Roadside and landscape contractors, and the towns that hire them, have banks too steep for a ride-on mower and too dangerous for a man with a brush cutter. They need a tracked, remote-controlled slope mower that one person drives from safe ground, through tall grass and light brush. It comes to them through dealers, who expect repairs with ordinary tools and parts from stock.

The machine works four-hour shifts away from mains power; refilling on site is acceptable. It meets wet grass, mud, dust, hidden stones and stumps. It must pass farm gates and work under crash barriers. Nobody may be hit by thrown stones, and a lost radio link must leave it standing still on the slope. Its electrical supply matches the crews' vehicles.

The maker is a sheet-metal and welding shop. It has two fitters for final assembly and can't pay for large press tools or moulds.

| Item | Target or limit |
|---|---|
| Yearly volume | 300 |
| Cutting width | 700 mm |
| Cutting height, set remotely | 30 mm or lower, up to 180 mm or higher |
| Working slope, up and across | 30° |
| Travel speed | at least 2.5 km/h |
| Traction power | 1,600 W |
| Electrical supply | 24 V |
| Control distance | 150 m |
| Length, width, height | at most 1,150 × 1,200 × 700 mm |
| Mass | at most 300 kg |
| Mean ground pressure | at most 15 kPa |
| Cutter tip speed | at most 96.5 m/s |
| Tooling for any one part | at most €3,000 |
| Works cost | at most €8,000 |

# The design

**What the slope asks**

I start with a mass budget, because the slope turns every kilogram into track pull: frame 55 kg, tracks 26, track wheels 20, track drives 22, engine 33, generator 7, deck and cutter 35, lift 12, electrics 18, hood 18. That makes 246 kg, or 2,413 N. Deck and cutter as drawn weigh nearer 44 kg; at 255 kg the weights, pulls and pressure below rise by 4%.

On 30° the weight pulls back with 1,207 N. Rolling resistance of a tenth of the normal force adds 209 N. The two tracks must therefore pull 1,416 N together. Across the slope, the track's outer edge is 545 mm from the middle, so the machine tips only if its mass centre lies above 545/tan 30° = 944 mm. The whole machine is lower than that.

**Where the cutter goes**

A deck ahead of the tracks would cut the grass before the tracks press it down. But 890 mm of track plus a 700 mm circle makes 1,590 mm, far over the length limit. I hang the deck between the tracks. The price is an uncut strip of 195 mm beside a wall or fence.

Tracks 150 mm wide leave 790 mm between them, enough for the deck and the 6 mm side plates. With 682 mm between the end idlers' axles, the mean pressure is 2,413/(2 × 0.15 × 0.682) = 11.8 kPa, so wider tracks would only use up gate width.

**Power**

The engine gives 26 N m at 2,600 rpm, or 7.1 kW. Four hours of that from batteries is 28 kWh, about 190 kg even at 150 Wh/kg, and the mass limit is gone. So a petrol engine turns the cutter.

For the tracks I weigh hydrostatic drive against electric. Hydraulics need two reversing pumps, two motors, a tank, a cooler and still a servo on each pump. A belt-driven alternator, two batteries and two 800 W brushless motors cost less to fit and take radio commands directly.

Each motor turns at 3,000 rpm through a 40:1 planetary reducer, so the sprocket turns at 75 rpm. The track's cords run at 105 mm radius, which gives 2.97 km/h. The climb needs 1,416/2 × 0.105 = 74 N m a side. The drive gives 87 N m continuously and 190 N m in short peaks, which are for turning on the spot. The 4 N m spring brake on each motor becomes 160 N m at the sprocket, against the 63 N m that holds the machine on the slope.

I put the sprockets high, 385 mm above the ground. Each gearmotor reaches 247 mm inward from its plate. At idler height the pair would leave 260 mm between them, right where the deck moves.

**Cutter without a spindle**

The blade hub is keyed straight onto the 25 mm crankshaft. This saves a spindle, its bearings and a drive belt, and it serves the cost aim. It also means that the engine must ride on the deck. With the engine on the frame, a blade belt would have to follow the whole lift.

A rigid bar would send every stump into the crankshaft. I use two swinging knives of 4 mm, 450 HB steel on alloy-steel bushes, and they fold back. At speed each pulls 0.24 kg × (272 rad/s)² × 0.277 m = 4.9 kN. The worst place is the top of the knife's step: the 0.15 kg beyond it pulls with 3.5 kN, on average 11 mm lower, and bends the steel to 3,500 × 11/(56 × 4²/6) = 258 MPa, far below the 1,100 MPa or more at which it yields. The tips run at 272.3 × 0.35 = 95.3 m/s, and the governor is sealed at that speed.

Chains hang at the front and rear of the deck. Their free links reach 81 mm, and the knives pass 100 mm from the rods.

**Lifting 84 kg level**

Deck, engine and generator weigh 824 N. They hang from four cranks of 190 mm, which two tie rods keep parallel, so the cut stays level over 180 mm of travel. With the cranks horizontal the load is 824 × 0.19 = 157 N m. One 1,500 N actuator on its 105 mm lever would give just that, with no margin for mud on the deck. Two give at least 2 × 1,500 × 0.09 = 270 N m; I rate them at 260.

Their levers have slots, so the deck can ride up over a hump and the actuators can't fight each other. At full height only about 5 mm of that float is left, below the front cross tube. Self-locking screws hold the height.

The deck is 4 mm S235, stiffened by two 30 × 40 mm tubes and two ribs around the engine's feet. I estimate its first bending mode above 60 Hz, against 43 Hz engine speed; that needs a test.

**Made by laser, brake and torch**

The tooling limit rules out a moulded or pressed hood. I build it from flat facets of 1.5 mm DC01, laser cut, folded and welded. Slots and honeycomb come from the same cut, at no tooling cost. The frame is folded S355 side plates with 5 mm S235 track beams and gussets. The control box closes it at the rear, and a 40 × 4 mm tube at the front takes twist. Large blanks have their edges broken while still flat.

The track wheels number six a machine, 1,800 a year. That justifies foundry patterns: sand-cast ductile iron with drafted hub and rim, turned only at the tread and bearing seats. Their axles are C45, 20 mm thick with a 10.2 mm bore. Half the machine on one wheel gives 1,207 × 72/4 = 21,700 N mm over 732 mm³, or 30 MPa; C45 yields at about 300.

The sprocket is laser cut from wear plate and welded to a turned S355 hub, so that nobody has to machine hard steel. Pins, pulleys, sprocket hubs and the blade hub are turned. Engine, alternator, gearmotors, actuators, tracks, bearings and electrics are bought.

**Current, and stopping**

Two 12 V, 20 Ah lead-acid batteries make the 24 V supply; they cost less than lithium, and the alternator does the steady work. The climb takes 1.17 kW at the ground, about 1.7 kW electrical, and the alternator gives 2.5 kW. A brake chopper burns what the motors return downhill. On 30° that is (1,207 − 209) × 0.82 = 820 W less the drives' losses; its resistor takes 900 W for a minute, but only 300 W continuously. With the same losses as on the climb, 820 × 1.17/1.7 = 564 W are left, too much for a long descent. The resistor must take 820 W continuously. One that does is larger and gives off more heat; its place, its cooling air and its distance from the cables have still to be worked out.

The stop button or a lost radio link cuts the drivers' supply, closes the brakes, stops the lift and earths the ignition. Whenever the ignition is earthed, a spring-applied brake under the engine's shroud closes on the flywheel; without it, anyone who comes to clear the deck could meet turning knives. The cutter has 0.096 kg m², crankshaft and flywheel 0.044, pulleys and generator 0.012, together 0.152. From 272 rad/s a 10 N m brake stops them in 0.152 × 272/10 = 4.1 s.

The aerial stands outside the steel box. Leads to the deck lie in loops that pay out over the lift, and each is clipped before its terminal.

**Building and reaching it**

Frame, deck and hood are welded and coated first. Track wheels go into the beams, most of the electrics through the open back of the box, then drives and lift. The deck is completed on the bench and pinned in while the frame is open above; the rear pins pass through holes in the side plates. The tracks are levered on with the front idlers drawn back. The hood goes on near the end, followed by the console, shoulder panels and rear door.

In service the lid opens 95° on two gas springs, and the rear door opens the full width of the box.

**Check against the brief**

- Volume: not shown. Two fitters at 1,600 hours a year have 10.7 hours a machine; assembly and shop hours must be worked out.
- Cut 700 mm: met. Height 20 to 200 mm, against 30 to 180: met.
- Slope 30°: drive torque met, 77 of 87 N m a side; brakes met, 66 of 160. Long descents: not met with the 300 W resistor. Grip on wet grass, lengthwise stability, engine oil supply and the larger resistor's heat on long descents to be tested.
- Speed: met, 2.97 km/h against 2.5. Traction 1,600 W and 24 V: met, by two 800 W motors and the two batteries.
- Control distance: to be tested.
- Length: met, 981 mm, and 1,003 mm at mid-lift, where the deck swings back, of 1,150. Width, for the gates: met, 1,090 of 1,200 mm. Height: met, 612 of 700 mm over the lid's screws.
- Crash barriers: not met under a common rail, whose lower edge is under 500 mm from the ground. The buyer must name the clear height; engine, hood and sprockets may have to come down.
- Mass: about 255 kg against 300; the first machine must be weighed. Ground pressure: met at that mass, 12.2 of 15 kPa.
- Tip speed: 95.3 m/s at the set speed; governor overshoot to be tested, as the margin is about 1%.
- Four-hour shift: by refilling; the interval is to be tested.
- Mud and dust: wheel bearings sealed, the control box's air filtered; clogging to be tested.
- Repairs: ordinary spanners and keys fit; bearings, belt and screws are stock sizes, but knives, tracks and drives need a spares store.
- Thrown stones: to be tested. At full height the chains end 121 mm above the ground; if stones pass there, they must hang lower and farther from the knives.
- Tooling and works cost: not costed; wheel patterns and parts must be priced before release. Folded sheet, the missing spindle and lead-acid batteries serve them.

Three more weak spots stay open. The blade hub must come off before the belt can be changed; the dealers must be asked whether that will do. There is no blade clutch, so the cutter stops only with the engine; the 4.1 s of the flywheel brake are a sum, and the run-down time needs measuring. Driving with the engine on and the cutter still would take a clutch. At full charge the alternator takes about 3.1 of the engine's 7.1 kW, so a steep climb in heavy growth must be driven slowly. If the cutter needs more than the other 4 kW there, the engine must be larger.

To the buyer: the model that follows still shows the 300 W resistor. I won't release the machine for production until it is changed.

design.py (build123d, millimetres) builds the pieces and their assembly, and ends with product, the parts list, where each made piece names the folder of its shop programs. Its other words: bodies: what moves as one, the first standing still; joins: how the copies of a body hold; joints: a tree, each at 0 in the pose drawn; stops: copies that meet at the end of a range; loops: pins that close a linkage; couples: gears, screws, belts and cables; rolls: how it runs on the floor; cables: drawn only; order: each copy with the way it comes from, and how far; show: about six seconds of the product at work; along: threaded on before the wire is fixed; yearly: how many are made in a year; spec: the ratings, loads, sizes and flows of such a product; drives: what moves each axis; unit: two parts of one bought reducer or screw; tolerances: datums, sizes and fits that matter, by piece. Part 1 of 5:

FILE: design.py
"""Tracked radio-controlled slope mower with a 700 mm cut. X forward, Y left, Z up; the deck is drawn fully raised."""
import math
from functools import cache

from build123d import *


SIDES = (-1, 1)  # right, left
CLEAR = {3: 3.4, 4: 4.5, 5: 5.5, 6: 6.6, 8: 9, 10: 11, 12: 13.5}  # clearance holes
CLINCH_HOLE = {4: 5.4, 5: 6.4, 6: 8.7}
LEAD_IN = 0.5
EDGE_BREAK = 0.3  # brushed onto both faces of the large blanks before they are folded, and drawn on those that a hand meets; edge=0 gives a piece as cut

# Tracks
TRACK_WIDTH, TRACK_Y, LINKS = 150, 470, 36
TREAD, CARCASS, CORD = 12, 14, 7  # the cords lie CORD under the running face
TREAD_BLOCK = [(-24, 8), (6, 8), (7, 31), (23, 42), (23, 74.5), (-10, 74.5), (-10, 56), (-24, 45)]
GUIDE_GAP, GUIDE_HEIGHT, POCKET, CENTRE_RIB = 30, 24, (30, 14), 24
IDLER_R, ROLLER_R, SPROCKET_R = 78, 72, 98
REAR_X, ROLLER_X, FRONT_X = -325, 12, 357
IDLER_Z, ROLLER_Z = TREAD + CARCASS + IDLER_R, TREAD + CARCASS + ROLLER_R
SPROCKET_X, SPROCKET_Z = -155, 385
TRACK_WHEELS = [(SPROCKET_X, SPROCKET_Z, SPROCKET_R), (REAR_X, IDLER_Z, IDLER_R), (FRONT_X, IDLER_Z, IDLER_R)]

# Sprockets and their drives
TEETH, TOOTH_HEIGHT, TOOTH_ROOT, TOOTH_TIP = 11, 13, 20, 5
SPROCKET_T, SPROCKET_RIM, SPOKES, SPOKE_WIDTH, SPROCKET_BOSS = 12, 16, 3, 22, 34
HUB_D, HUB_SPIGOT, HUB_LENGTH, HUB_STEP, HUB_Y = 50, 42, 46, 32, 432
SHAFT_D, KEY_WIDTH, KEY_HEIGHT, KEYWAY_TOP = 25, 8, 7, 15.8  # DIN 6885 A 8 x 7
END_WASHER_D, END_WASHER_T = 40, 8
REDUCER_PILOT, REDUCER_CIRCLE, REDUCER_LENGTH, MOTOR_D, MOTOR_LENGTH, BRAKE_LENGTH, RATIO = 70, 105, 98, 110, 115, 34, 40

# Wheels
RIM_WIDTH, RIM_EDGE, RIM_DEPTH, WEB, WHEEL_HUB_D, WHEEL_HUB_WIDTH, WEB_FILLET = 28, 1.5, 11, 9, 60, 36, 5
BEARING_BORE, BEARING_D, BEARING_WIDTH, BEARING_SHOULDER, BEARING_FIT = 20, 47, 14, 40, 0.015  # 6204-2RS
SEAT_RELIEF = 0.5  # one bearing seats on the wheel's shoulder; the other is pressed up to the spacer, and stays this far from it
AXLE_COLLAR, AXLE_THREAD, AXLE_SHORT = 26, 22, 1.2

# Frame
PLATE_T, PLATE_BEND, FRAME_T, FRAME_Y, PANEL_T = 6, 10, 5, 383, 4
INSIDE_Y = FRAME_Y - PLATE_T
BEAM_WIDTH, BEAM_TOP, BEAM_BOTTOM, BEAM_REAR, BEAM_FRONT = 82, 141, 74, -347, 380
BEAM_ROOM = BEAM_WIDTH - 2 * FRAME_T
STACK = BEAM_ROOM - 0.6  # wheel sets and guides slide in between the beam's coated walls
WINDOW_WIDTH, IDLER_WINDOW, TENSION_BACK, TENSION_ON = 36, 42, 32, 8
SHELF_Z = BEAM_TOP - 2 * FRAME_T
GUSSET_X, GUSSET_HEIGHT = (-235, -130, -15, 115), 160
GUIDE_X, GUIDE_Z, GUIDE_SPAN, GUIDE_T = (ROLLER_X - 160, ROLLER_X + 160), 101, 84, 8
LUG_T, LUG_WIDTH, LUG_HEIGHT, LUG_REACH, LUG_X, JACK_LENGTH = 8, 20, 30, 12, 284, 70
APRON_FRONT, APRON_REAR, APRON_LIP = (500, 271), (404, 340), 246  # x, z
CROSS_TUBE_AT, CROSS_TUBE = (438, 277), (40, 4)  # x, z; diameter, wall
LEDGE_REAR, LEDGE_Y, LEDGE_SCREW_X, LEDGE_SCREW_Y = (188, 320), 334, (208, 278), 342  # screws
BOX_REAR, BOX_FRONT, BOX_FLOOR, BOX_TOP, BOX_LIP = -430, -298, 281, 458, 20
TOWER = [(125, 370), (-30, BOX_TOP)]  # the side plate's rise behind the track
FAN_X, FAN_Z, FAN_SIZE, FAN_HOLES, FILTER_T, FILTER_GRIP = -376, 398, 80, 71.5, 9, 3

# Hood: corners of its inner face, left half
SKIN = 1.5
NOSE_TIP, NOSE_CHIN, NOSE_CHEEK, NOSE_BROW = Vector(542, 194, 408), Vector(509, 151, 252), Vector(435, 372, 456), Vector(384.5, 130, 518)
ROOF_Z, ROOF_REAR, ROOF_EDGE_Y, ROOF_INNER_Y, SIDE_LEAN, SLOPE_FOOT = 544, -262, 278, 252, 0.24, -330
CREASE_REAR, CHEEK_FOOT_Y = (56, 410), 356
WINDOW = [(318, 440), (204, 518), (-180, 516), (-216, 460)]  # x, z
HONEYCOMB_PITCH, HONEYCOMB_WEB = 20, 2.5
CHEEK_SLOTS, CHEEK_SLOT_WIDTH = 8, 13
CHEEK_SLOT_TOPS, CHEEK_SLOT_FEET = ((351, 429), (214, 396)), ((349, 363), (192, 305))  # y, z of the first and the last
TRIM_SCREWS, TRIM_ROOF_SCREWS, TRIM_ROOF_Y = [(382, 469), (309, 468), (10, 529), (-262, 480)], (205, -205), 290
COVER_Y, COVER_FRONT, COVER_KNEE, COVER_REAR, COVER_SCREW_X = 215, (-267, 556), (-362, 546), (-418, 484), (-402, -352)
REAR_FOOT, REAR_SCREW_Y = (26, 246), (264, 354)  # width and inner end of the feet on the control box

# Lid
LID_FRONT, LID_REAR, LID_FOOT = Vector(286, 149, 608.5), Vector(-235, 193, 604.5), Vector(-258, 232, 547)
BRIM_Z, BRIM_KNEE, SILL_Z, SILL_REAR, SILL_FRONT = ROOF_Z + SKIN, 313, 521, 322, 376
LID_SLOTS, LID_SLOT_PITCH, LID_SLOT_FIRST, LID_SLOT, LID_SLOT_Z, LID_SLOT_LEAN = 26, 17.8, 247, (40, 8), 574, 22
VENT_TOP_X, VENT_FOOT_X, VENT_SLOT, VENT_SLOT_PITCH = 283, 335, (68, 24), 68
LID_SCREW_X, LID_SCREW_Y, LID_CORNER_SCREW = (252, -212), (-110, 0, 110), (238, 130)
HINGE_X, HINGE_Y, HINGE_SCREW_PITCH, HINGE_REACH, LID_OPEN = 381, 80, 26, 13, 95
SILL_T, LEAF, REAR_VENT_X, LATCH_X = 4, (44, 24, 6), -222, -246
STAY_X, STAY_DROP, STAY_EYE, STAY_SPACER, STAY_ROD, STAY_LUG = (-164, 191), 18, 10, 8, 328, 80  # two gas springs hold the lid open
STAY_Y = ROOF_INNER_Y - STAY_SPACER - STAY_EYE / 2

# Lamp guards, measured up the apron's slope from its front edge
GUARD_FRONT, GUARD_APEX, GUARD_INNER_Y, GUARD_OUTER_Y, GUARD_HEIGHT = 22, 92, 268, 362, 22
GUARD_SCREWS, GUARD_FOOT, LAMP_AT, LAMP_HEIGHT = [(12, 262), (12, 358), (61, 304)], 18, (34, 330), 16
GUARD_HOLE, GUARD_HOLE_PITCH = 7.5, 9.5

# Deck: behind its front lip and chain curtain
DECK_T, DECK_Y, DECK_TOP, DECK_REAR, DECK_KNEES, DECK_NOSE, DECK_LIP, SKIRT_Z = 4, 360, 280, -433, (-258, 300), (503, 238), 208, 190
REAR_LIP, SKIRT_RAMP = 195, 33  # the rear wall reaches below the cut
BLADE_X, CUT_D, CUT_Z = (DECK_NOSE[0] + DECK_REAR) / 2, 700, 200
DECK_BEAM, DECK_BEAM_X, RIB_Y, RIB_HEIGHT = (30, 40, 2.5), (-89, 223), 119, 36  # width, height and wall of the tube
ENGINE_BOLTS, ENGINE_PILOT = (140, 200), 90
GENERATOR_X, GENERATOR_EAR_Y, GENERATOR_EAR, GENERATOR_EAR_T, GENERATOR_SHAFT = -179, 125, 20, 22, 17
GENERATOR_SWING, PULLEY_WASHER = (-8, 4), (24, 4)  # degrees about its left bolt, tightening and slackening; diameter, thickness
BELT_JACK_Y, BELT_JACK_LENGTH = -134, 120
TAIL_PIPE_AT, TAIL_PIPE_D, TAIL_PIPE_LENGTH, TAIL_PIPE_TURN = (250, -158), 28, 60, -25  # from the crankshaft
PULLEY_Z, PULLEY_WIDTH, CRANK_PULLEY_D, GENERATOR_PULLEY_D = 255, 18, 145.6, 105.6  # datum diameters 140 and 100
BELT_TOP, BELT_DEPTH, GROOVE_DEPTH, GROOVE_ANGLE, SMALL_GROOVE_ANGLE = 12.7, 10, 13.8, 38, 34  # XPA
BELT_COVER_Y, BELT_COVER_Z, BELT_COVER_X, BELT_COVER_SCREW_X, BELT_COVER_TAB = 79, 244, (-256, 114), (-240, -128, 62), (24, 26)
CARRIER_Z, CARRIER_T, CARRIER_CIRCLE, KNIFE_PIVOT = 218, 8, 68, 230
BLADE_HUB_D, BLADE_FLANGE_D, BLADE_FLANGE_T, BLADE_SPIGOT, SPIGOT_LENGTH = 45, 90, 12, 35, 8.3
KNIFE_T, KNIFE_WIDTH, KNIFE_STEP, KNIFE_HEEL, KNIFE_BEVEL, BUSH_D, BUSH_FLANGE = 4, 56, (30, 62), 68, 25, 22, (38, 4)
RAIL_T, RAIL_Y, RAIL_HEIGHT, RAIL_WIDTH, CHAIN_SETBACK = 2, 342, 22, 26, 14
STRANDS, STRAND_PITCH, CHAIN_LINKS, CHAIN_WIRE, CHAIN_PITCH, CHAIN_WIDTH = 34, 20.3, 4, 3, 26, 12  # DIN 5685 C
LIP_SCREWS, LIP_SCREW_PITCH, LIP_SCREW_Z = 5, 8 * STRAND_PITCH, 221
ROD_D, ROD_LENGTH = 5, 744
ROD_Z = LIP_SCREW_Z + (6 + ROD_D) / 2  # the rod lies on the lip's screws, between the strands
FLAP_X, FLAP_Z, FLAP_CORNER, FLAP_SCREW_X, FLAP_SCREW_Z, FLAP_STRIP_T = (335, 494), (125, 220), 4, (352, 412, 472), 208, 6
SERVO_AT, SERVO_Z, THROTTLE_AT, THROTTLE_ARM = (BLADE_X + 65, 162), DECK_TOP + 50, (205, 127, 84), 26  # arm and lever lie in line

# Lift: a parallelogram of four cranks
LIFT_X, LIFT_Z, REAR_PIVOT_X, REAR_PIVOT_Z = 390, 292, 115, 335
BOSS_D, BOSS_Y, PIVOT_D, PIVOT_PLAY, PIN_PLAY = 45, (372, 413), 20, 0.1, 0.08
LIFT_TRAVEL, CRANK_R, TIE_R, TIE_LEAN, LEVER_R, LEVER_LEAN = 180, 190, 95, 10, 105, 16
CRANK_T, CRANK_Y, HANGER_T, PIN_D, HANGER_SLOT, PIN_ACCESS = 8, 320, 6, 10, 4, 20
HANGER_FOOT, HANGER_TAIL, TAIL_HEIGHT = 36, 230, 28
ACTUATOR_Y, ACTUATOR_PIN_D, EYE_WIDTH, EYE_SPACER, LEVER_GAP, FLOAT = 274, 12, 20, 8, 37, 14  # the levers' slots let the deck float, in degrees
TUBE_D, TUBE_BORE, BUSH_SEAT, BUSH_SEAT_DEPTH, BUSH_FIT, BUSH_LENGTH, BUSH_COLLAR, CRANK_HUB_Y = 32, 24, 25, 25, 0.03, 20, 1.5, (295, 345)
CRANK_ANGLE = math.degrees(math.asin(LIFT_TRAVEL / 2 / CRANK_R))
CRANK_PIN = (-CRANK_R * math.cos(math.radians(CRANK_ANGLE)), LIFT_TRAVEL / 2)
TIE_PIN, LEVER_PIN = [(r * math.sin(math.radians(lean)), r * math.cos(math.radians(lean))) for r, lean in ((TIE_R, TIE_LEAN), (LEVER_R, LEVER_LEAN))]
HANGER_Y = CRANK_Y - CRANK_T / 2 - 1 - HANGER_T / 2
ACTUATOR_REACH = Vector(LIFT_X + LEVER_PIN[0] - REAR_PIVOT_X, 0, LIFT_Z + LEVER_PIN[1] - REAR_PIVOT_Z)
TIE_REACH = Vector(LIFT_X - REAR_PIVOT_X, 0, LIFT_Z - REAR_PIVOT_Z)
CLEVIS_LENGTH, TIE_ROD_LENGTH = 60, 190

# Control box
GASKET_T, DOOR_SCREW_Y = 3, (-350, -175, 0, 175, 350)
BATTERY, BUFFER, STRAP_T, STRAP_WIDTH, STRAP_Z, STRAP_SCREW_Y, STRAP_PAD = (77, 181, 167), (35, 120, 30), 2, 28, 365, 198, 4
BATTERY_X = BOX_FRONT - BUFFER[0] - BATTERY[0] / 2
POLE, POLE_T, LINK_T = (-29, 78, 159.5), 8, 2  # the pole's rear face, on its screw's axis
DRIVER, DRIVER_AT = (36, 130, 86), (-346, 308)
BOARD, BOARD_T, BOARD_HOLES, BOARD_AT, STANDOFF = (90, 130), 1.6, (80, 120), (283, 370), 12
CONTACTOR_AT, FUSE_AT, RECEIVER_AT, EARTH_AT = (-392, -216), (-408, -305), (-392, 216), (-408, 305)  # x, y on the floor
RELAYS_AT, FUSE_BOX_AT, CHOPPER_Z, CHOPPER_LEADS = (-296, 343), (-295, 390), 428, 100  # y, z on the bulkhead
SWITCH_AT, SWITCH_D, SWITCH_DEPTH, AERIAL_AT, GROMMET_AT, GROMMET_D = (-390, -300), 50, 66, (-390, 300), (-372, 199), 20  # x, y on the roof
SWITCH_AUX = [(0, k * 16, 10 - SWITCH_DEPTH) for k in SIDES]  # tips of the main switch's auxiliary studs
PLUGS = {"supply": (-26, -54), "receiver": (-6, -54), "panel": (14, -54), "relays": (31, -36), "contactor": (31, -21.5), "stop": (31, -8), "servo": (31, 5.5), "lift": (31, 18),
         "lamps": (31, 31), "fan": (31, 42),
         "right driver": (-22, 54), "left driver": (4, 54)}  # sockets on the control board, no two alike
GLAND_Z, GLAND_PITCH, MOTOR_GLAND_Y, SENSOR_GLAND_Z = 434, 25, 197, 404
GLAND_ROWS = {-1: ("right actuator", "charge", "starter", "engine", None, "right lamp"), 1: ("left actuator", "return", "field", "height", "servo", "left lamp")}
GLANDS = {name: (s * (226 + k * GLAND_PITCH), GLAND_Z) for s, row in GLAND_ROWS.items() for k, name in enumerate(row) if name}
GLANDS |= {"right sensors": (-MOTOR_GLAND_Y, SENSOR_GLAND_Z), "left sensors": (MOTOR_GLAND_Y, SENSOR_GLAND_Z)}
LAMP_CLIP_X, LAMP_CLIP_Z = (-190, 50, 300), 298
PANEL_Y = {"stop": -100, "gauge": 15, "overvoltage": 80, "lamp": 140}


# ---------------------------------------------------------------- helpers
def seat(at, way, x_dir=None):
    """The place of a piece whose z axis points along way."""
    return Location(Plane(origin=at, x_dir=x_dir, z_dir=way))


def upright(x, y, z, thickness=0):
    """The place of a flat piece that stands along the machine, its middle plane at y."""
    return Pos(x, y + thickness / 2, z) * Rot(90, 0, 0)


def through(a, b, c):
    return Plane(origin=a, x_dir=Vector(b) - Vector(a), z_dir=(Vector(b) - Vector(a)).cross(Vector(c) - Vector(a)))


def on(plane, x=None, y=None, z=None):
    """The point of a plane that has the two given coordinates."""
    known, normal = Vector(x or 0, y or 0, z or 0), plane.z_dir
    free = Vector(x is None, y is None, z is None)
    return known + free * ((plane.origin - known).dot(normal) / free.dot(normal))


def meet(p, q, r):
    """The corner of three planes."""
    a, b, c = p.z_dir, q.z_dir, r.z_dir
    return (b.cross(c) * a.dot(p.origin) + c.cross(a) * b.dot(q.origin) + a.cross(b) * c.dot(r.origin)) / a.dot(b.cross(c))


def level(z):
    return Plane.XY.offset(z)


def flip(*corners):
    """The same corners on the right side."""
    return [Vector(p.X, -p.Y, p.Z) for p in map(Vector, corners)]


def across(y, a, b):
    """A facet from -y to y between two points (x, z); its first edge lies at a."""
    return [(a[0], -y, a[1]), (a[0], y, a[1]), (b[0], y, b[1]), (b[0], -y, b[1])]


def fold(thickness, side, *facets, radius=None, edge=0, seams=()):
    """Folded sheet from the sharp corners of its facets. The metal lies toward side of the first facet; each further one begins with its
    bend line, on an edge of an earlier one. Bends are rounded, and get a relief where the parent's edge runs on. The free edges are broken by edge,
    but for the root of each seam, where the sheets touch for their weld."""
    radius = radius or thickness
    facets = [[Vector(p) for p in facet] for facet in facets]
    windings = [sum((a.cross(b) for a, b in zip(f, f[1:] + f[:1])), Vector()).normalized() for f in facets]
    normals = [windings[0] * math.copysign(1, windings[0].dot(Vector(side)))]
    faces, bends = [Face(Wire.make_polygon(f)) for f in facets], []

    def trim(k, p, q, setback):
        f, along = facets[k], (q - p).normalized()
        i = edge_of(f, p, q)
        way = (f[(i + 1) % len(f)] - f[i]).normalized()
        inward = windings[k].cross(way)
        strip = lambda a, b, depth: Face(Wire.make_polygon([a - inward * 0.01, b - inward * 0.01, b + inward * depth, a + inward * depth]))
        cuts = [strip(p, q, setback)]
        for end, out in ((p, -along), (q, along)):
            corner, beyond = (f[(i + 1) % len(f)], f[(i + 2) % len(f)]) if out.dot(way) > 0 else (f[i], f[i - 1])
            if (corner - end).length < 0.01 and (beyond - corner).dot(inward) > 0.01:
                cuts.append(strip(end, end + out * 6 * setback, setback))
            else:
                cuts.append(strip(end, end + out * max(thickness, 2), setback + thickness))
        faces[k] = max(faces[k].cut(*cuts).faces(), key=lambda face: face.area)

    def edge_of(f, p, q):
        holds = lambda a, b, v: abs((v - a).length + (b - v).length - (b - a).length) < 1e-5
        return next((i for i, (a, b) in enumerate(zip(f, f[1:] + f[:1])) if holds(a, b, p) and holds(a, b, q)), None)

    def broken(f, normal):
        plate = Solid.extrude(Face(Wire.make_polygon(f)), normal * thickness)
        among = lambda a, b, lines: any((a, b) in ((p, q), (q, p)) for p, q, *_ in lines)
        free = [(a, b) for a, b in zip(f, f[1:] + f[:1]) if not among(a, b, facets[1:])]
        rims = [(a + b) / 2 + normal * lift for a, b in free for lift in (0, thickness) if lift or not among(a, b, seams)]
        return plate.chamfer(edge, None, [line for line in plate.edges() if any((line @ 0.5 - middle).length < 0.01 for middle in rims)]) if free else plate

    for k, (p, q, *_) in enumerate(facets[1:], 1):
        parent = next(j for j in range(k) if edge_of(facets[j], p, q) is not None)
        f, i = facets[parent], edge_of(facets[parent], p, q)
        before = (f[(i + 1) % len(f)] - f[i]).normalized().cross(windings[parent])
        after = windings[k].cross((q - p).normalized())
        angle, axis = before.get_angle(after), before.cross(after).normalized()
        normals.append(normals[parent].rotate(Axis((0, 0, 0), axis), angle))
        reach = radius + thickness * (after.dot(normals[parent]) > 0)
        setback = reach * math.tan(math.radians(angle / 2))
        trim(parent, p, q, setback)
        trim(k, p, q, setback)
        bends.append((parent, k, p - before * setback, p + after * setback, Axis(p - before * setback + axis.cross(before) * reach, axis), angle))
    solids = [Solid.extrude(face, normal * thickness) for face, normal in zip(faces, normals)]
    if edge:
        solids = [solid & broken(f, normal) for solid, f, normal in zip(solids, facets, normals)]
    for parent, k, start, finish, axis, angle in bends:
        way = axis.direction
        spans = [[(Vector(v) - p).dot(way) for v in faces[j].vertices() if (Vector(v) - p).cross(way).length < 1e-4] for j, p in ((parent, start), (k, finish))]
        ends = [start + way * max(min(s) for s in spans), start + way * min(max(s) for s in spans)]
        others = [(p, b[4].direction) for b in bends for j, p in ((b[0], b[2]), (b[1], b[3])) if j == parent and b[1] != k]
        a, b = [end + way * sign * thickness * any((end - p).cross(d).length < 1e-3 for p, d in others) for end, sign in zip(ends, (1, -1))]
        solids.append(Solid.revolve(Face(Wire.make_polygon([a, b, b + normals[parent] * thickness, a + normals[parent] * thickness])), angle, axis))
    return solids[0].fuse(*solids[1:]).clean()


def pierce(places, d, reach=6):
    """Round holes through the sheet of the piece being built."""
    with Locations(*places):
        Cylinder(d / 2, 2 * reach, mode=Mode.SUBTRACT)


def break_outline(plate, edge):
    """Breaks the outline of the level plate being built."""
    if edge:
        chamfer([line for face in plate.faces().filter_by(Axis.Z) for line in face.outer_wire().edges()], edge)


def break_rims(sheet, edge):
    """Breaks the rims of the slots and windows in the sheet being built; round holes are left for their screws."""
    if edge:
        chamfer([line for face in sheet.faces().filter_by(GeomType.PLANE) for rim in face.inner_wires() for line in rim.edges() if not line.is_closed], edge)


def perforate(plane, outline, centres, edge):
    """A field of like holes through the sheet that lies on plane, their rims broken by edge."""
    with BuildPart(mode=Mode.PRIVATE) as punch:
        extrude(outline, SKIN)
        if edge:
            extrude(Pos(0, 0, edge) * outline, -2 * edge, taper=-45)
            mirror(about=level(SKIN / 2))
    add([plane.location * Pos(*centre) * punch.part for centre in centres], mode=Mode.SUBTRACT)


def blind_holes(places, d, depth):
    with Locations(*places):
        Cylinder(d / 2, depth, align=(Align.CENTER, Align.CENTER, Align.MAX), mode=Mode.SUBTRACT)


def disc(d, z0, z1, at=(0, 0), mode=Mode.ADD):
    with Locations((*at, (z0 + z1) / 2)):
        Cylinder(d / 2, abs(z1 - z0), mode=mode)


def block(x, y, z, corner=0, mode=Mode.ADD):
    """A block between the given limits, its upright corners rounded."""
    solid = Solid.make_box(x[1] - x[0], y[1] - y[0], z[1] - z[0], Plane((x[0], y[0], z[0])))
    add(solid.fillet(corner, solid.edges().filter_by(Axis.Z)) if corner else solid, mode=mode)


def turned(profile, mode=Mode.ADD):
    """Revolves a profile of (diameter, z) about Z."""
    with BuildSketch(Plane.XZ, mode=Mode.PRIVATE) as section:
        add(Face(Wire.make_polygon([(d / 2, z) for d, z in profile])))
    revolve(section.sketch, Axis.Z, mode=mode)


def ring(outside, bore, z0, z1, edge=LEAD_IN):
    """The profile of a sleeve with chamfered ends."""
    return [(bore + 2 * edge, z0), (outside - 2 * edge, z0), (outside, z0 + edge), (outside, z1 - edge), (outside - 2 * edge, z1), (bore + 2 * edge, z1), (bore, z1 - edge),
            (bore, z0 + edge)]


def wrap(wheels, offset=0):
    """The closed line round wheels (x, y, radius), which are listed anticlockwise."""
    wheels = [(Vector(x, y), r + offset) for x, y, r in wheels]
    pairs = list(zip(wheels, wheels[1:] + wheels[:1]))
    turns = [math.atan2((b - a).Y, (b - a).X) - math.acos((r - s) / (b - a).length) for (a, r), (b, s) in pairs]
    rim = lambda centre, r, turn: centre + Vector(math.cos(turn), math.sin(turn)) * r
    edges = []
    for k, ((a, r), (b, s)) in enumerate(pairs):
        middle = turns[k - 1] + (turns[k] - turns[k - 1]) % math.tau / 2
        edges += [Edge.make_three_point_arc(rim(a, r, turns[k - 1]), rim(a, r, middle), rim(a, r, turns[k])), Edge.make_line(rim(a, r, turns[k]), rim(b, s, turns[k]))]
    return Wire(edges)


def inside(outline, point, margin):
    """Whether a point lies in a convex outline, listed anticlockwise, by margin at least."""
    corners = [Vector(p) for p in outline]
    return all((b - a).normalized().cross(Vector(point) - a).Z >= margin for a, b in zip(corners, corners[1:] + corners[:1]))


def other_hand(piece):
    with BuildPart() as mirrored:
        mirror(piece, Plane.XZ)
    return mirrored.part


# ---------------------------------------------------------------- planes and corners of the frame and the hood
APRON = Plane(origin=(APRON_FRONT[0], 0, APRON_FRONT[1]), x_dir=(APRON_REAR[0] - APRON_FRONT[0], 0, APRON_REAR[1] - APRON_FRONT[1]),
              z_dir=(APRON_REAR[1] - APRON_FRONT[1], 0, APRON_FRONT[0] - APRON_REAR[0]))
LEDGE = through(*across(1, APRON_REAR, LEDGE_REAR)[:3])
BROW = through(NOSE_TIP, NOSE_BROW, *flip(NOSE_TIP))
TEMPLE = through(NOSE_TIP, NOSE_CHEEK, NOSE_BROW)
CHEEK = through(NOSE_CHEEK, NOSE_TIP, NOSE_CHIN)
FLANK = Plane(origin=NOSE_CHEEK, x_dir=(-1, 0, 0), z_dir=(0, 1, SIDE_LEAN))
SHOULDER, ROOF_CORNER = meet(TEMPLE, FLANK, level(ROOF_Z)), on(TEMPLE, y=ROOF_EDGE_Y, z=ROOF_Z)
CREASE_END = on(FLANK, x=CREASE_REAR[0], z=CREASE_REAR[1])
CHEEK_FOOT = meet(CHEEK, LEDGE.offset(SKIN), Plane.XZ.offset(-CHEEK_FOOT_Y))
CHEEK_SEAM = (NOSE_CHEEK, CHEEK_FOOT)  # the corner weld between cheek and lower panel
SKIRT = through(*CHEEK_SEAM, CREASE_END)
LID_TOP = through(LID_FRONT, LID_REAR, *flip(LID_FRONT))
LID_SIDE = through(LID_FRONT, LID_FOOT, LID_REAR)
PANEL = Plane(origin=((COVER_KNEE[0] + COVER_REAR[0]) / 2, 0, (COVER_KNEE[1] + COVER_REAR[1]) / 2), x_dir=(0, -1, 0),
              z_dir=(COVER_REAR[1] - COVER_KNEE[1], 0, COVER_KNEE[0] - COVER_REAR[0])).offset(SKIN)
HINGE_PLANE = Plane(on(BROW, x=HINGE_X, y=0), x_dir=(0, 1, 0), z_dir=BROW.z_dir)
UP, DOWN, AHEAD, ASTERN, LEFT = Vector(0, 0, 1), Vector(0, 0, -1), Vector(1, 0, 0), Vector(-1, 0, 0), Vector(0, 1, 0)


def on_apron(up, y, height=0):
    return APRON.origin + APRON.x_dir * up + Vector(0, y, 0) + APRON.z_dir * height


def both(places):
    """Seats (point, way) of the left side, as places on the right and then on the left."""
    return [seat(*flip(p, way)) for p, way in places] + [seat(p, way) for p, way in places]


def moved(places, z):
    return [place * Pos(0, 0, z) for place in places]


def under(places, z):
    """The places of nuts on the far side of a grip z."""
    return [place * Pos(0, 0, -z) * Rot(180, 0, 0) for place in places]


def left_of(places):
    return places[len(places) // 2:]


# Screw places: z points out of the work
WHEEL_AT = [(x, s * TRACK_Y, z) for s in SIDES for x, z in ((REAR_X, IDLER_Z), (ROLLER_X, ROLLER_Z), (FRONT_X, IDLER_Z))]
WHEELS = [seat(at, (0, math.copysign(1, at[1]), 0)) for at in WHEEL_AT]
AXLE_SEATS = [place * Rot(turn, 0, 0) * Pos(0, 0, BEAM_WIDTH / 2) for place in WHEELS for turn in (0, 180)]
GUIDE_BOLTS = [seat((x + k * GUIDE_SPAN / 2, s * TRACK_Y, GUIDE_Z), (0, s, 0)) for s in SIDES for x in GUIDE_X for k in SIDES]
BEAM_LUGS = [seat((LUG_X, s * TRACK_Y + k * (BEAM_ROOM / 2 - LUG_REACH), IDLER_Z), ASTERN, (0, k, 0)) for s in SIDES for k in SIDES]
BELT_LUG = seat((DECK_BEAM_X[0] - DECK_BEAM[0] / 2, BELT_JACK_Y, DECK_TOP + LUG_REACH), AHEAD, DOWN)
JACK_SCREWS = moved(BEAM_LUGS, LUG_X + AXLE_COLLAR / 2 + JACK_LENGTH - FRONT_X)
BELT_JACK = BELT_LUG * Pos(0, 0, GENERATOR_X + GENERATOR_EAR + BELT_JACK_LENGTH - BELT_LUG.position.X)
DRIVES = [seat((SPROCKET_X, s * INSIDE_Y, SPROCKET_Z), (0, s, 0), AHEAD) for s in SIDES]
REDUCER_HOLES = [Rot(0, 0, 45 + 90 * k) * Pos(REDUCER_CIRCLE / 2, 0, 0) for k in range(4)]
REDUCER_SEATS = [drive * hole * Pos(0, 0, PLATE_T) for drive in DRIVES for hole in REDUCER_HOLES]
LEDGE_SCREWS = both([(on(LEDGE.offset(SKIN), x=x, y=LEDGE_SCREW_Y), LEDGE.z_dir) for x in LEDGE_SCREW_X])
REAR_SCREWS = both([((SLOPE_FOOT - 15, y, BOX_TOP + SKIN), UP) for y in REAR_SCREW_Y])
DOOR_X, DOOR_Z = BOX_REAR - GASKET_T, (BOX_FLOOR - PANEL_T - BOX_LIP, BOX_TOP + BOX_LIP)
DOOR_SCREWS = [seat((DOOR_X - SKIN, y, z), ASTERN) for z in (DOOR_Z[0] + 8, DOOR_Z[1] - 8) for y in DOOR_SCREW_Y]
TRIM_SEATS = both([(on(FLANK.offset(2 * SKIN), x=x, z=z), FLANK.z_dir) for x, z in TRIM_SCREWS] + [((x, TRIM_ROOF_Y, ROOF_Z + 2 * SKIN), UP) for x in TRIM_ROOF_SCREWS])
COVER_SCREWS = both([((x, COVER_Y + 13, BOX_TOP + SKIN), UP) for x in COVER_SCREW_X])
FRONT_VENT_SCREWS, REAR_VENT_SCREWS = ([seat(on(LID_TOP.offset(SKIN), x=x, y=y), LID_TOP.z_dir) for x, y in row] for row in (
    [(LID_SCREW_X[0], y) for y in LID_SCREW_Y] + [(LID_CORNER_SCREW[0], s * LID_CORNER_SCREW[1]) for s in SIDES], [(LID_SCREW_X[1], y) for y in LID_SCREW_Y]))
LID_SCREWS = FRONT_VENT_SCREWS + REAR_VENT_SCREWS
HINGE_SCREW_Y = [s * HINGE_Y + k * HINGE_SCREW_PITCH / 2 for s in SIDES for k in SIDES]
NOSE_HINGE_SCREWS = [seat(on(BROW.offset(SKIN), x=HINGE_X + HINGE_REACH, y=y), BROW.z_dir) for y in HINGE_SCREW_Y]
SILL_HINGE_SCREWS = [seat((HINGE_X - HINGE_REACH, y, SILL_Z + SILL_T), UP) for y in HINGE_SCREW_Y]
LATCH = Pos(LATCH_X, 0, BRIM_Z + SKIN)
GUARD_SEATS = both([(on_apron(up, y, SKIN), APRON.z_dir) for up, y in GUARD_SCREWS])
LAMPS = [seat(on_apron(LAMP_AT[0], s * LAMP_AT[1]), APRON.z_dir, -APRON.x_dir) for s in SIDES]
RAILS = [Pos(DECK_NOSE[0] - DECK_T, 0, 0), Pos(DECK_REAR + DECK_T, 0, 0) * Rot(0, 0, 180)]
RAIL_HOLES = [seat((DECK_T, (k - (LIP_SCREWS - 1) / 2) * LIP_SCREW_PITCH, LIP_SCREW_Z), AHEAD) for k in range(LIP_SCREWS)]
RAIL_SCREWS = [rail * hole for rail in RAILS for hole in RAIL_HOLES]
ROD_X = [(rail * Pos(-CHAIN_SETBACK, 0, 0)).position.X for rail in RAILS]
ROD_NUTS = both([((x, DECK_Y + PANEL_T, ROD_Z), LEFT) for x in ROD_X])
STRAND_Y = [(k - (STRANDS - 1) / 2) * STRAND_PITCH for k in range(STRANDS)]
FLAP_SCREWS = both([((x, DECK_Y + PANEL_T, FLAP_SCREW_Z), (0, 1, 0)) for x in FLAP_SCREW_X])
ENGINE = Pos(BLADE_X, 0, DECK_TOP)
ENGINE_FEET = [(i * ENGINE_BOLTS[0] / 2, j * ENGINE_BOLTS[1] / 2) for i in SIDES for j in SIDES]
ENGINE_SEATS = [seat((BLADE_X + x, y, DECK_TOP - DECK_T), DOWN) for x, y in ENGINE_FEET]
GENERATOR = Pos(GENERATOR_X, 0, DECK_TOP)
GENERATOR_BOLTS = [seat((GENERATOR_X, s * GENERATOR_EAR_Y, DECK_TOP + GENERATOR_EAR_T), UP) for s in SIDES]
BELT_COVER_SCREWS = both([((x, BELT_COVER_Y + BELT_COVER_TAB[1] - 9, DECK_TOP - DECK_T - SKIN), DOWN) for x in BELT_COVER_SCREW_X])
CARRIER_HOLES = [Rot(0, 0, 45 + 90 * k) * Pos(CARRIER_CIRCLE / 2, 0, 0) for k in range(4)]
KNIVES = [Pos(BLADE_X, 0, CARRIER_Z) * Rot(0, 0, turn) * Pos(KNIFE_PIVOT, 0, 0) for turn in (0, 180)]
SERVO = seat((*SERVO_AT, SERVO_Z), -LEFT, ASTERN)
SERVO_FOOT_SCREWS = [seat((SERVO_AT[0] + k * 20, SERVO_AT[1] - 16, DECK_TOP + SKIN), UP) for k in SIDES]
SERVO_SCREWS = [SERVO * Pos(k * 30, 0, SKIN) for k in SIDES]
STRAP_SCREWS = both([((BOX_FRONT - STRAP_T, STRAP_SCREW_Y, STRAP_Z), ASTERN)])
BOARD_SCREWS = [(i * BOARD_HOLES[0] / 2, j * BOARD_HOLES[1] / 2) for i in SIDES for j in (-1, 0, 1)]
BOARD_SEAT = seat((BOX_FRONT + PANEL_T, *BOARD_AT), ASTERN, UP)
BOARD_POSTS = [BOARD_SEAT * Pos(*at) for at in BOARD_SCREWS]
DRIVERS = [seat((DRIVER_AT[0], s * DRIVER_AT[1], BOX_FLOOR), UP, LEFT) for s in SIDES]
FLOOR_UNITS = {name: seat((*at, BOX_FLOOR), UP, way) for name, at, way in (
    ("Contactor", CONTACTOR_AT, AHEAD), ("Fuse holder", FUSE_AT, LEFT), ("Receiver", RECEIVER_AT, AHEAD), ("Earth bar", EARTH_AT, LEFT))}
WALL_UNITS = {"Relay block": seat((BOX_FRONT, *RELAYS_AT), ASTERN, LEFT), "Fuse box": seat((BOX_FRONT, *FUSE_BOX_AT), ASTERN, LEFT),
              "Brake chopper": seat((BOX_FRONT + PANEL_T, 0, CHOPPER_Z), AHEAD, LEFT), "Main switch": seat((*SWITCH_AT, BOX_TOP), UP, LEFT)}
UNIT_SPAN = {"Motor driver": 110, "Contactor": 32, "Fuse holder": 64, "Receiver": 32, "Earth bar": 64, "Relay block": 138, "Fuse box": 120, "Brake chopper": 290,
             "Main switch": 68, "Lamp": 32}  # between each unit's two holes
UNIT_FOOT = 4
UNIT_SCREWS = [place * Pos(k * UNIT_SPAN[name] / 2, 0, UNIT_FOOT) for name, place in WALL_UNITS.items() for k in SIDES]
FLOOR_SCREWS = under([place * Pos(k * UNIT_SPAN[name] / 2, 0, 0) for name, place in [*FLOOR_UNITS.items(), *(("Motor driver", at) for at in DRIVERS)] for k in SIDES], PANEL_T)
LAMP_SCREWS = [lamp * Pos(0, k * UNIT_SPAN["Lamp"] / 2, LAMP_HEIGHT) for lamp in LAMPS for k in SIDES]
FAN = seat((FAN_X, INSIDE_Y, FAN_Z), (0, -1, 0), AHEAD)
FAN_CORNERS = [(i * FAN_HOLES / 2, j * FAN_HOLES / 2) for i in SIDES for j in SIDES]
FILTERS = [seat((FAN_X, s * FRAME_Y, FAN_Z), LEFT * s, UP) for s in SIDES]
FILTER_SCREWS, FAN_SCREWS = ([place * Pos(*corner, FILTER_GRIP) for corner in FAN_CORNERS] for place in FILTERS)
GLAND_SEATS = [seat((BOX_FRONT + PANEL_T, *at), AHEAD, LEFT) for at in GLANDS.values()]
MOTOR_GLANDS = [seat((BOX_FRONT + PANEL_T, s * MOTOR_GLAND_Y, GLAND_Z), AHEAD, LEFT) for s in SIDES]
ON_PANEL = {name: PANEL.location * Pos(-y, 0, 0) for name, y in PANEL_Y.items()}
AERIAL, GROMMET = Pos(*AERIAL_AT, BOX_TOP), Pos(*GROMMET_AT, BOX_TOP)
# Cable clips: the origin lies under the cable, which runs along y; the screw lies toward x
CLIP_BAND, CLIP_REACH = 2, 13
LAMP_CLIPS = [seat((x, s * INSIDE_Y, LAMP_CLIP_Z), (0, -s, 0), DOWN) for s in SIDES for x in LAMP_CLIP_X]
CONTROL_CLIPS = [seat((x, y, DECK_TOP), UP, way) for x, y, way in ((-185, 160, LEFT), (20, 246, LEFT), (104, -215, AHEAD))]  # field, servo, engine
POWER_CLIPS = [seat((x, y, DECK_TOP), UP, way) for x, y, way in ((-225, -187, -LEFT), (-225, 187, LEFT), (10, -226, -LEFT))]  # charge, return, starter
CLIP_SCREWS = [clip * Pos(CLIP_REACH, 0, CLIP_BAND) for clip in LAMP_CLIPS + CONTROL_CLIPS + POWER_CLIPS]


# ---------------------------------------------------------------- frame
@cache
def make_left_side_plate(edge=EDGE_BREAK):
    outline = [(-380, SHELF_Z), (338, SHELF_Z), (474, APRON_LIP), (APRON_FRONT[0], APRON_LIP), APRON_FRONT, APRON_REAR, LEDGE_REAR, *TOWER,
               (BOX_REAR + 20, BOX_TOP), (BOX_REAR + 8, DOOR_Z[1]), (BOX_REAR, DOOR_Z[1]), (BOX_REAR, DOOR_Z[0]), (-366, DOOR_Z[0]), (-347, 249), (-340, 235)]
    flange = lambda a, b, y: [(a[0], FRAME_Y, a[1]), (b[0], FRAME_Y, b[1]), (b[0], y, b[1]), (a[0], y, a[1])]
    ledge_front = on(LEDGE, x=APRON_REAR[0] - 8, y=0)
    with BuildPart() as plate:
        add(fold(PLATE_T, (0, -1, 0), [(x, FRAME_Y, z) for x, z in outline], flange(*outline[:2], TRACK_Y - BEAM_WIDTH / 2),
                 flange((ledge_front.X, ledge_front.Z), LEDGE_REAR, LEDGE_Y), radius=PLATE_BEND, edge=edge))
        pierce([DRIVES[1]], REDUCER_PILOT + 0.4)
        pierce(left_of(REDUCER_SEATS), CLEAR[10])
        pierce(moved(CLIP_SCREWS[:len(LAMP_CLIPS)], -CLIP_BAND), 4)
        pierce([upright(LIFT_X, FRAME_Y, LIFT_Z), upright(REAR_PIVOT_X, FRAME_Y, REAR_PIVOT_Z)], TUBE_D + 0.3)
        pierce([upright(REAR_PIVOT_X + CRANK_PIN[0], FRAME_Y, REAR_PIVOT_Z + CRANK_PIN[1])], PIN_ACCESS)  # for the rear hanger's pin
        pierce(moved(left_of(LEDGE_SCREWS), -SKIN), 6)
        pierce(moved(FAN_SCREWS, -FILTER_GRIP), CLEAR[4])
        with BuildSketch(Plane.XZ.offset(-FRAME_Y)):  # air for the control box
            for k in range(-2, 3):
                with Locations((FAN_X, FAN_Z + 13 * k)):
                    SlotOverall(72 - 6 * k * k, 7)
        extrude(amount=PLATE_T, mode=Mode.SUBTRACT)
        break_rims(plate, edge)
    return plate.part


def make_right_side_plate(edge=EDGE_BREAK):
    return other_hand(make_left_side_plate(edge))


def make_track_beam(edge=EDGE_BREAK):
    """A channel, open below; the wheels stand through windows in its top."""
    y = BEAM_WIDTH / 2
    wall = lambda s: [(BEAM_REAR, s * y, BEAM_TOP), (BEAM_FRONT, s * y, BEAM_TOP), (BEAM_FRONT, s * y, BEAM_BOTTOM + 10), (BEAM_FRONT - 10, s * y, BEAM_BOTTOM),
                      (BEAM_REAR + 10, s * y, BEAM_BOTTOM), (BEAM_REAR, s * y, BEAM_BOTTOM + 10)]
    with BuildPart() as beam:
        add(fold(FRAME_T, DOWN, across(y, (BEAM_REAR, BEAM_TOP), (BEAM_FRONT, BEAM_TOP)), wall(1), wall(-1), edge=edge))
        with BuildSketch(Plane.XZ):
            with Locations((REAR_X, IDLER_Z), (ROLLER_X, ROLLER_Z)):
                Circle(CLEAR[12] / 2)
            with Locations((FRONT_X + (TENSION_ON - TENSION_BACK) / 2, IDLER_Z)):
                SlotCenterToCenter(TENSION_BACK + TENSION_ON, CLEAR[12])
            with Locations(*[(x + k * GUIDE_SPAN / 2, GUIDE_Z) for x in GUIDE_X for k in SIDES]):
                Circle(CLEAR[10] / 2)
        extrude(amount=BEAM_WIDTH, both=True, mode=Mode.SUBTRACT)
        break_rims(beam, edge)
        with BuildSketch(level(BEAM_TOP)):
            for x, length, width in ((REAR_X, 2 * IDLER_R + 4, IDLER_WINDOW), (ROLLER_X, 2 * ROLLER_R - 4, WINDOW_WIDTH), (GUIDE_X[1] - 14, 56, WINDOW_WIDTH),
                                     (FRONT_X, 2 * (IDLER_R + TENSION_BACK + 14), IDLER_WINDOW)):  # a ring spanner reaches the tension screws through the last
                with Locations((x, 0)):
                    RectangleRounded(length, width, 5)
        extrude(amount=-FRAME_T, mode=Mode.SUBTRACT)
        if edge:
            rims = [line for face in beam.faces().filter_by(Axis.Z).filter_by_position(Axis.Z, BEAM_TOP - 2 * FRAME_T, BEAM_TOP + 1) for line in face.edges()]
            chamfer([line for line in rims if abs(line.center().Y) < IDLER_WINDOW / 2 + 1], edge)
    return beam.part


def make_gusset():
    foot, heel = TRACK_Y - BEAM_WIDTH / 2 - FRAME_Y, PLATE_BEND + 1
    with BuildPart() as gusset:
        with BuildSketch():
            Polygon((heel, 0), (foot, 0), (foot, heel), (8, GUSSET_HEIGHT), (0, GUSSET_HEIGHT), (0, heel), align=None)
        extrude(amount=FRAME_T)
    return gusset.part


def make_tension_lug():
    with BuildPart() as lug:
        with BuildSketch():
            with Locations((LUG_REACH - LUG_WIDTH / 2, 0)):
                Rectangle(LUG_WIDTH, LUG_HEIGHT)
            Circle(8 / 2, mode=Mode.SUBTRACT)
        extrude(amount=-LUG_T)
    return lug.part


def make_apron(edge=EDGE_BREAK):
    """The front cross member: a sloping shelf whose rear edge follows the nose."""
    depth = (Vector(APRON_REAR) - Vector(APRON_FRONT)).length
    rear = [on_apron(depth, INSIDE_Y), on_apron(depth, CHEEK_FOOT_Y - 12), on_apron(depth - 27, 306), on_apron(58, 250)]
    lip = across(INSIDE_Y, APRON_FRONT, (APRON_FRONT[0], APRON_LIP))
    with BuildPart() as apron:
        add(fold(PANEL_T, DOWN, [*lip[:2], *rear, *flip(*rear[::-1])], lip, edge=edge))
        pierce(GUARD_SEATS + moved(LAMP_SCREWS, -LAMP_HEIGHT), 4)
        pierce(LAMPS, 9)
    return apron.part


def make_cross_tube():
    # Ties the side plates together under the apron, and takes the frame's twist
    return tube(CROSS_TUBE[0], CROSS_TUBE[0] - 2 * CROSS_TUBE[1], -INSIDE_Y, INSIDE_Y)


def make_box_tray(edge=EDGE_BREAK):
    # Floor of the control box, with a lip for the door
    corner = (BOX_REAR, BOX_FLOOR)
    with BuildPart() as tray:
        add(fold(PANEL_T, DOWN, across(INSIDE_Y, corner, (BOX_FRONT + 2 * PANEL_T, BOX_FLOOR)), across(INSIDE_Y, corner, (BOX_REAR, DOOR_Z[0])), edge=edge))
        pierce(FLOOR_SCREWS, CLEAR[5])
        pierce(moved(DOOR_SCREWS, -SKIN - GASKET_T), CLINCH_HOLE[5])
        pierce([Pos(BOX_FRONT - 30, s * MOTOR_GLAND_Y, BOX_FLOOR) for s in SIDES], 6)  # drains
    return tray.part


def make_bulkhead(edge=EDGE_BREAK):
    # Front wall and roof of the control box, with a lip for the door; with the tray it is the frame's rear cross member
    front, rear = (BOX_FRONT + PANEL_T, BOX_TOP), (BOX_REAR + PANEL_T, BOX_TOP)
    with BuildPart() as bulkhead:
        add(fold(PANEL_T, DOWN, across(INSIDE_Y, front, rear), across(INSIDE_Y, front, (front[0], BOX_FLOOR)), across(INSIDE_Y, rear, (rear[0], DOOR_Z[1])), edge=edge))
        pierce([*GLAND_SEATS, AERIAL], 16.3)
        pierce(MOTOR_GLANDS, 20.3)
        pierce([GROMMET], GROMMET_D)
        pierce([WALL_UNITS["Main switch"]], SWITCH_D + 1)
        pierce([WALL_UNITS["Brake chopper"] * Pos(k * CHOPPER_LEADS, 0, 0) for k in SIDES], 12.5)
        pierce(moved(UNIT_SCREWS, -UNIT_FOOT), 4)
        pierce(BOARD_POSTS, 4.2)
        pierce(REAR_SCREWS + STRAP_SCREWS, CLINCH_HOLE[6])
        pierce(COVER_SCREWS + moved(DOOR_SCREWS, -SKIN - GASKET_T), CLINCH_HOLE[5])
    return bulkhead.part


def make_box_door(edge=EDGE_BREAK):
    # Opens the whole width of the control box; its top edge is folded over the lip, against rain
    low, high = DOOR_Z[0] - 2, DOOR_Z[1] + 2
    with BuildPart() as door:
        add(fold(SKIN, ASTERN, across(FRAME_Y, (DOOR_X, low), (DOOR_X, high)), *(across(FRAME_Y, (DOOR_X, z), (DOOR_X + 11, z)) for z in (low, high)), edge=edge))
        pierce(DOOR_SCREWS, CLEAR[5])
    return door.part


BOSS_NECK, BOSS_LENGTH, BOSS_SCREW_Z = FRAME_Y - BOSS_Y[0], BOSS_Y[1] - BOSS_Y[0], 27


def boss_profile(bore=PIVOT_D):
    stock = (PIVOT_D - bore) / 2
    return [(PIVOT_D + 1, 0), (TUBE_D - 1, 0), (TUBE_D, 0.5), (TUBE_D, BOSS_NECK), (BOSS_D, BOSS_NECK), (BOSS_D, BOSS_LENGTH - 2), (BOSS_D - 4, BOSS_LENGTH),
            (PIVOT_D + 2, BOSS_LENGTH), (bore, BOSS_LENGTH - 1 - stock), (bore, 0.5 + stock)]


def make_shaft_boss():
    """The front pair stands outside the plates, the rear pair inside; each pair is reamed in line after welding."""
    with BuildPart() as boss:
        turned(boss_profile())
        blind_holes([seat((BOSS_D / 2, 0, BOSS_SCREW_Z), AHEAD)], 8, BOSS_D / 2)
    return boss.part


STUB_COLLAR_Y, STUB_COLLAR_D, STUB_GROOVE = CRANK_HUB_Y[0] - BUSH_COLLAR - 0.3, 28, (19, 9)

def stub_profile():
    # z runs outward from the collar that keeps the rear crank on: its journal, and the set screw's groove in the boss. Inboard is the actuator's pin
    d, end, shoulder = PIVOT_D - PIVOT_PLAY, INSIDE_Y + BOSS_NECK - STUB_COLLAR_Y - 1, STUB_COLLAR_Y - ACTUATOR_Y - EYE_WIDTH / 2 - 0.3
    near, far = (INSIDE_Y + BOSS_NECK - BOSS_SCREW_Z - STUB_COLLAR_Y + k * STUB_GROOVE[1] / 2 for k in SIDES)
    pin = [(STUB_COLLAR_D, shoulder), (ACTUATOR_PIN_D + 1.5, shoulder), *pin_end(ACTUATOR_PIN_D, shoulder + 0.8, shoulder + EYE_WIDTH + 0.6)]
    return [(0, end), (d - 2, end), (d, end - 1), (d, far), (STUB_GROOVE[0], far), (STUB_GROOVE[0], near), (d, near), (d, 0), (STUB_COLLAR_D, 0), *((v, -z) for v, z in pin)]


def pin_end(size, start, groove):
    """A link pin from start to its DIN 6799 8 groove and the lead-in of its tip."""
    d = size - PIN_PLAY
    return [(d, start), (d, groove), (8, groove), (8, groove + 1.3), (d, groove + 1.3), (d, groove + 3.5), (d - 3, groove + 5), (0, groove + 5)]


def make_crank_stub():
    with BuildPart() as stub:
        turned(stub_profile())
    return stub.part


# ---------------------------------------------------------------- running gear
def track_stations(start):
    """Places round the track's running face, one a link: x along it, z outward."""
    line, places = wrap(TRACK_WHEELS, CORD), []
    for k in range(LINKS):
        at, way = line.position_at((k + start) / LINKS), line.tangent_at((k + start) / LINKS)
        places.append(seat(at, way.cross(UP), way) * Pos(0, 0, -CORD))
    return places


def make_track():
    with BuildPart() as tread:
        with BuildSketch(level(CARCASS - 3)):
            Polygon(*TREAD_BLOCK, align=None)
        extrude(amount=TREAD + 3, taper=15)
    with BuildPart() as guides:
        for z, size in ((2, (21, 22)), (-GUIDE_HEIGHT, (10, 8))):
            with BuildSketch(level(z)):
                with Locations((0, GUIDE_GAP / 2 + (11 if z > 0 else 7))):
                    Rectangle(*size)
        loft()
        mirror(about=Plane.XZ)
    with BuildPart() as track:
        extrude(Face(wrap(TRACK_WHEELS, CARCASS), [wrap(TRACK_WHEELS)]), TRACK_WIDTH / 2, both=True)
        extrude(Face(wrap(TRACK_WHEELS, CARCASS + 3), [wrap(TRACK_WHEELS, 1)]), CENTRE_RIB / 2, both=True)
        add([place * tread.part for place in track_stations(0.25)] + [place * tread.part.mirror(Plane.XZ) for place in track_stations(0.75)] + [place * guides.part
                for place in track_stations(0.5)])
        extrude(Face(wrap(TRACK_WHEELS, CARCASS + TREAD - 0.01)), TRACK_WIDTH, both=True, mode=Mode.INTERSECT)
        with Locations(*track_stations(0)):  # the teeth drive on the steel cores between these pockets
            Box(*POCKET, 2 * CARCASS, mode=Mode.SUBTRACT)
    return track.part


def make_sprocket():
    with BuildPart() as sprocket:
        with BuildSketch(mode=Mode.PRIVATE) as windows:
            Circle(SPROCKET_R - SPROCKET_RIM)
            Circle(SPROCKET_BOSS, mode=Mode.SUBTRACT)
            with PolarLocations(SPROCKET_R / 2, SPOKES):
                Rectangle(SPROCKET_R, SPOKE_WIDTH, mode=Mode.SUBTRACT)
            fillet(windows.vertices(), 10)
        with BuildSketch():
            Circle(SPROCKET_R)
            with PolarLocations(SPROCKET_R, TEETH):
                Polygon((-2, -TOOTH_ROOT / 2 - 1), (TOOTH_HEIGHT, -TOOTH_TIP / 2), (TOOTH_HEIGHT, TOOTH_TIP / 2), (-2, TOOTH_ROOT / 2 + 1), align=None)
            add(windows.sketch, mode=Mode.SUBTRACT)
            Circle(HUB_SPIGOT / 2 + 0.15, mode=Mode.SUBTRACT)
        extrude(amount=SPROCKET_T)
    return sprocket.part


def keyway(z0, z1, width=KEY_WIDTH, top=KEYWAY_TOP):
    block((0, top), (-width / 2, width / 2), (z0, z1), mode=Mode.SUBTRACT)


def sprocket_hub_profile():
    return [(SHAFT_D + 2, 0), (HUB_D - 2, 0), (HUB_D, 1), (HUB_D, HUB_STEP), (HUB_SPIGOT, HUB_STEP), (HUB_SPIGOT, HUB_LENGTH - 0.5), (HUB_SPIGOT - 1, HUB_LENGTH),
            (SHAFT_D + 1, HUB_LENGTH), (SHAFT_D, HUB_LENGTH - 0.5), (SHAFT_D, 1)]


def make_sprocket_hub():
    with BuildPart() as hub:
        turned(sprocket_hub_profile())
        keyway(0, HUB_LENGTH)
    return hub.part


def shaft_washer(d, thickness, hole):
    """Spans a hub's bore; hard and thick, so that it stays flat under the screw's full preload."""
    with BuildPart() as washer:
        with BuildSketch():
            Circle(d / 2)
            Circle(hole / 2, mode=Mode.SUBTRACT)
        extrude(amount=thickness)
    return washer.part


def make_end_washer():
    return shaft_washer(END_WASHER_D, END_WASHER_T, 10.5)


def make_pulley_washer():
    return shaft_washer(*PULLEY_WASHER, CLEAR[6])


def wheel(radius):
    """A casting with a drafted hub and rim; the tread and the two bearing seats are turned."""
    hub, floor, rim = WHEEL_HUB_WIDTH / 2, (SPACER_LENGTH - SEAT_RELIEF) / 2, 2 * (radius - RIM_DEPTH)
    half = [(BEARING_SHOULDER, floor), (BEARING_D - BEARING_FIT, floor), (BEARING_D - BEARING_FIT, hub - LEAD_IN), (BEARING_D + 2 * LEAD_IN, hub), (WHEEL_HUB_D, hub),
            (WHEEL_HUB_D + 2, WEB / 2),
            (rim, WEB / 2), (rim + 1, RIM_WIDTH / 2), (2 * (radius - RIM_EDGE), RIM_WIDTH / 2), (2 * radius, RIM_WIDTH / 2 - RIM_EDGE)]
    with BuildPart() as casting:
        turned(half + [(d, -z) for d, z in half[::-1]])
        fillet([edge for edge in casting.edges().filter_by(GeomType.CIRCLE) if abs(abs(edge.arc_center.Z) - WEB / 2) < 0.01], WEB_FILLET)
    return casting.part


def make_idler():
    return wheel(IDLER_R)


def make_road_roller():
    return wheel(ROLLER_R)


def axle_profile():
    end, hub = STACK / 2, WHEEL_HUB_WIDTH / 2
    return [(0, -end), (AXLE_COLLAR - 1, -end), (AXLE_COLLAR, 0.5 - end), (AXLE_COLLAR, -hub), (BEARING_BORE, -hub), (BEARING_BORE, end - AXLE_SHORT - LEAD_IN),
            (BEARING_BORE - 1, end - AXLE_SHORT), (0, end - AXLE_SHORT)]


def make_wheel_axle():
    with BuildPart() as axle:
        turned(axle_profile())
        blind_holes([Pos(0, 0, STACK / 2 - AXLE_SHORT), Rot(180, 0, 0) * Pos(0, 0, STACK / 2)], 12, AXLE_THREAD)
        disc(10.2, -BEAM_ROOM / 2, BEAM_ROOM / 2, mode=Mode.SUBTRACT)
    return axle.part


SLEEVE_LENGTH, SPACER_LENGTH, SLEEVE_BORE = (STACK - WHEEL_HUB_WIDTH) / 2, WHEEL_HUB_WIDTH - 2 * BEARING_WIDTH, BEARING_BORE + 0.2
GUIDE_SPACER = (16, 2.5)  # diameter, wall


def make_axle_sleeve():
    with BuildPart() as sleeve:
        turned(ring(AXLE_COLLAR, SLEEVE_BORE, 0, SLEEVE_LENGTH))
    return sleeve.part


def make_bearing_spacer():
    with BuildPart() as spacer:
        turned(ring(AXLE_COLLAR, SLEEVE_BORE, 0, SPACER_LENGTH))
    return spacer.part


def make_track_guide():
    # A skid between the rows of guide lugs that keeps the track on in a turn
    with BuildPart() as guide:
        with BuildSketch() as outline:
            Polygon((-58, 17), (-68, -42), (-44, -62), (44, -62), (68, -42), (58, 17), align=None)
            fillet(outline.vertices(), 8)
            with Locations((-GUIDE_SPAN / 2, 0), (GUIDE_SPAN / 2, 0)):
                Circle(GUIDE_SPACER[0] / 2 + 0.15, mode=Mode.SUBTRACT)
        extrude(amount=GUIDE_T)
    return guide.part


def make_guide_spacer():
    """Two are welded through each guide."""
    return tube(GUIDE_SPACER[0], GUIDE_SPACER[0] - 2 * GUIDE_SPACER[1], -STACK / 2, STACK / 2)


# ---------------------------------------------------------------- hood
def make_nose_top(edge=EDGE_BREAK):
    temple = [NOSE_TIP, NOSE_BROW, ROOF_CORNER, SHOULDER, NOSE_CHEEK]
    with BuildPart() as nose:
        add(fold(SKIN, UP, [NOSE_TIP, NOSE_BROW, *flip(NOSE_BROW, NOSE_TIP)], temple, flip(*temple), edge=edge))
        pierce(NOSE_HINGE_SCREWS, CLEAR[5])
    return nose.part


def make_hinge_bar():
    # Stiffens the nose's rear edge round both hinges
    rear, depth = (on(BROW, x=HINGE_X, y=0) - on(BROW, x=NOSE_BROW.X, y=0)).length + 3, 44
    with BuildPart() as bar:
        with BuildSketch(HINGE_PLANE):
            Polygon((4 - NOSE_BROW.Y, -rear), (-10 - NOSE_BROW.Y, -rear - depth), (NOSE_BROW.Y + 10, -rear - depth), (NOSE_BROW.Y - 4, -rear), align=None)
            with GridLocations(2 * HINGE_Y, 0, 2, 1):
                RectangleRounded(LEAF[0] + 4, 2 * LEAF[1] + 6, 2, mode=Mode.SUBTRACT)
        extrude(amount=-SILL_T)
    return bar.part


def make_stay_lug():
    with BuildPart() as lug:
        with BuildSketch():
            add(Face(wrap([(0, 0, 11), (STAY_LUG / 2 - 3, STAY_DROP - 3, 3), (3 - STAY_LUG / 2, STAY_DROP - 3, 3)])))
            Circle(PIN_D / 2 + 0.1, mode=Mode.SUBTRACT)
        extrude(amount=PANEL_T)
    return lug.part
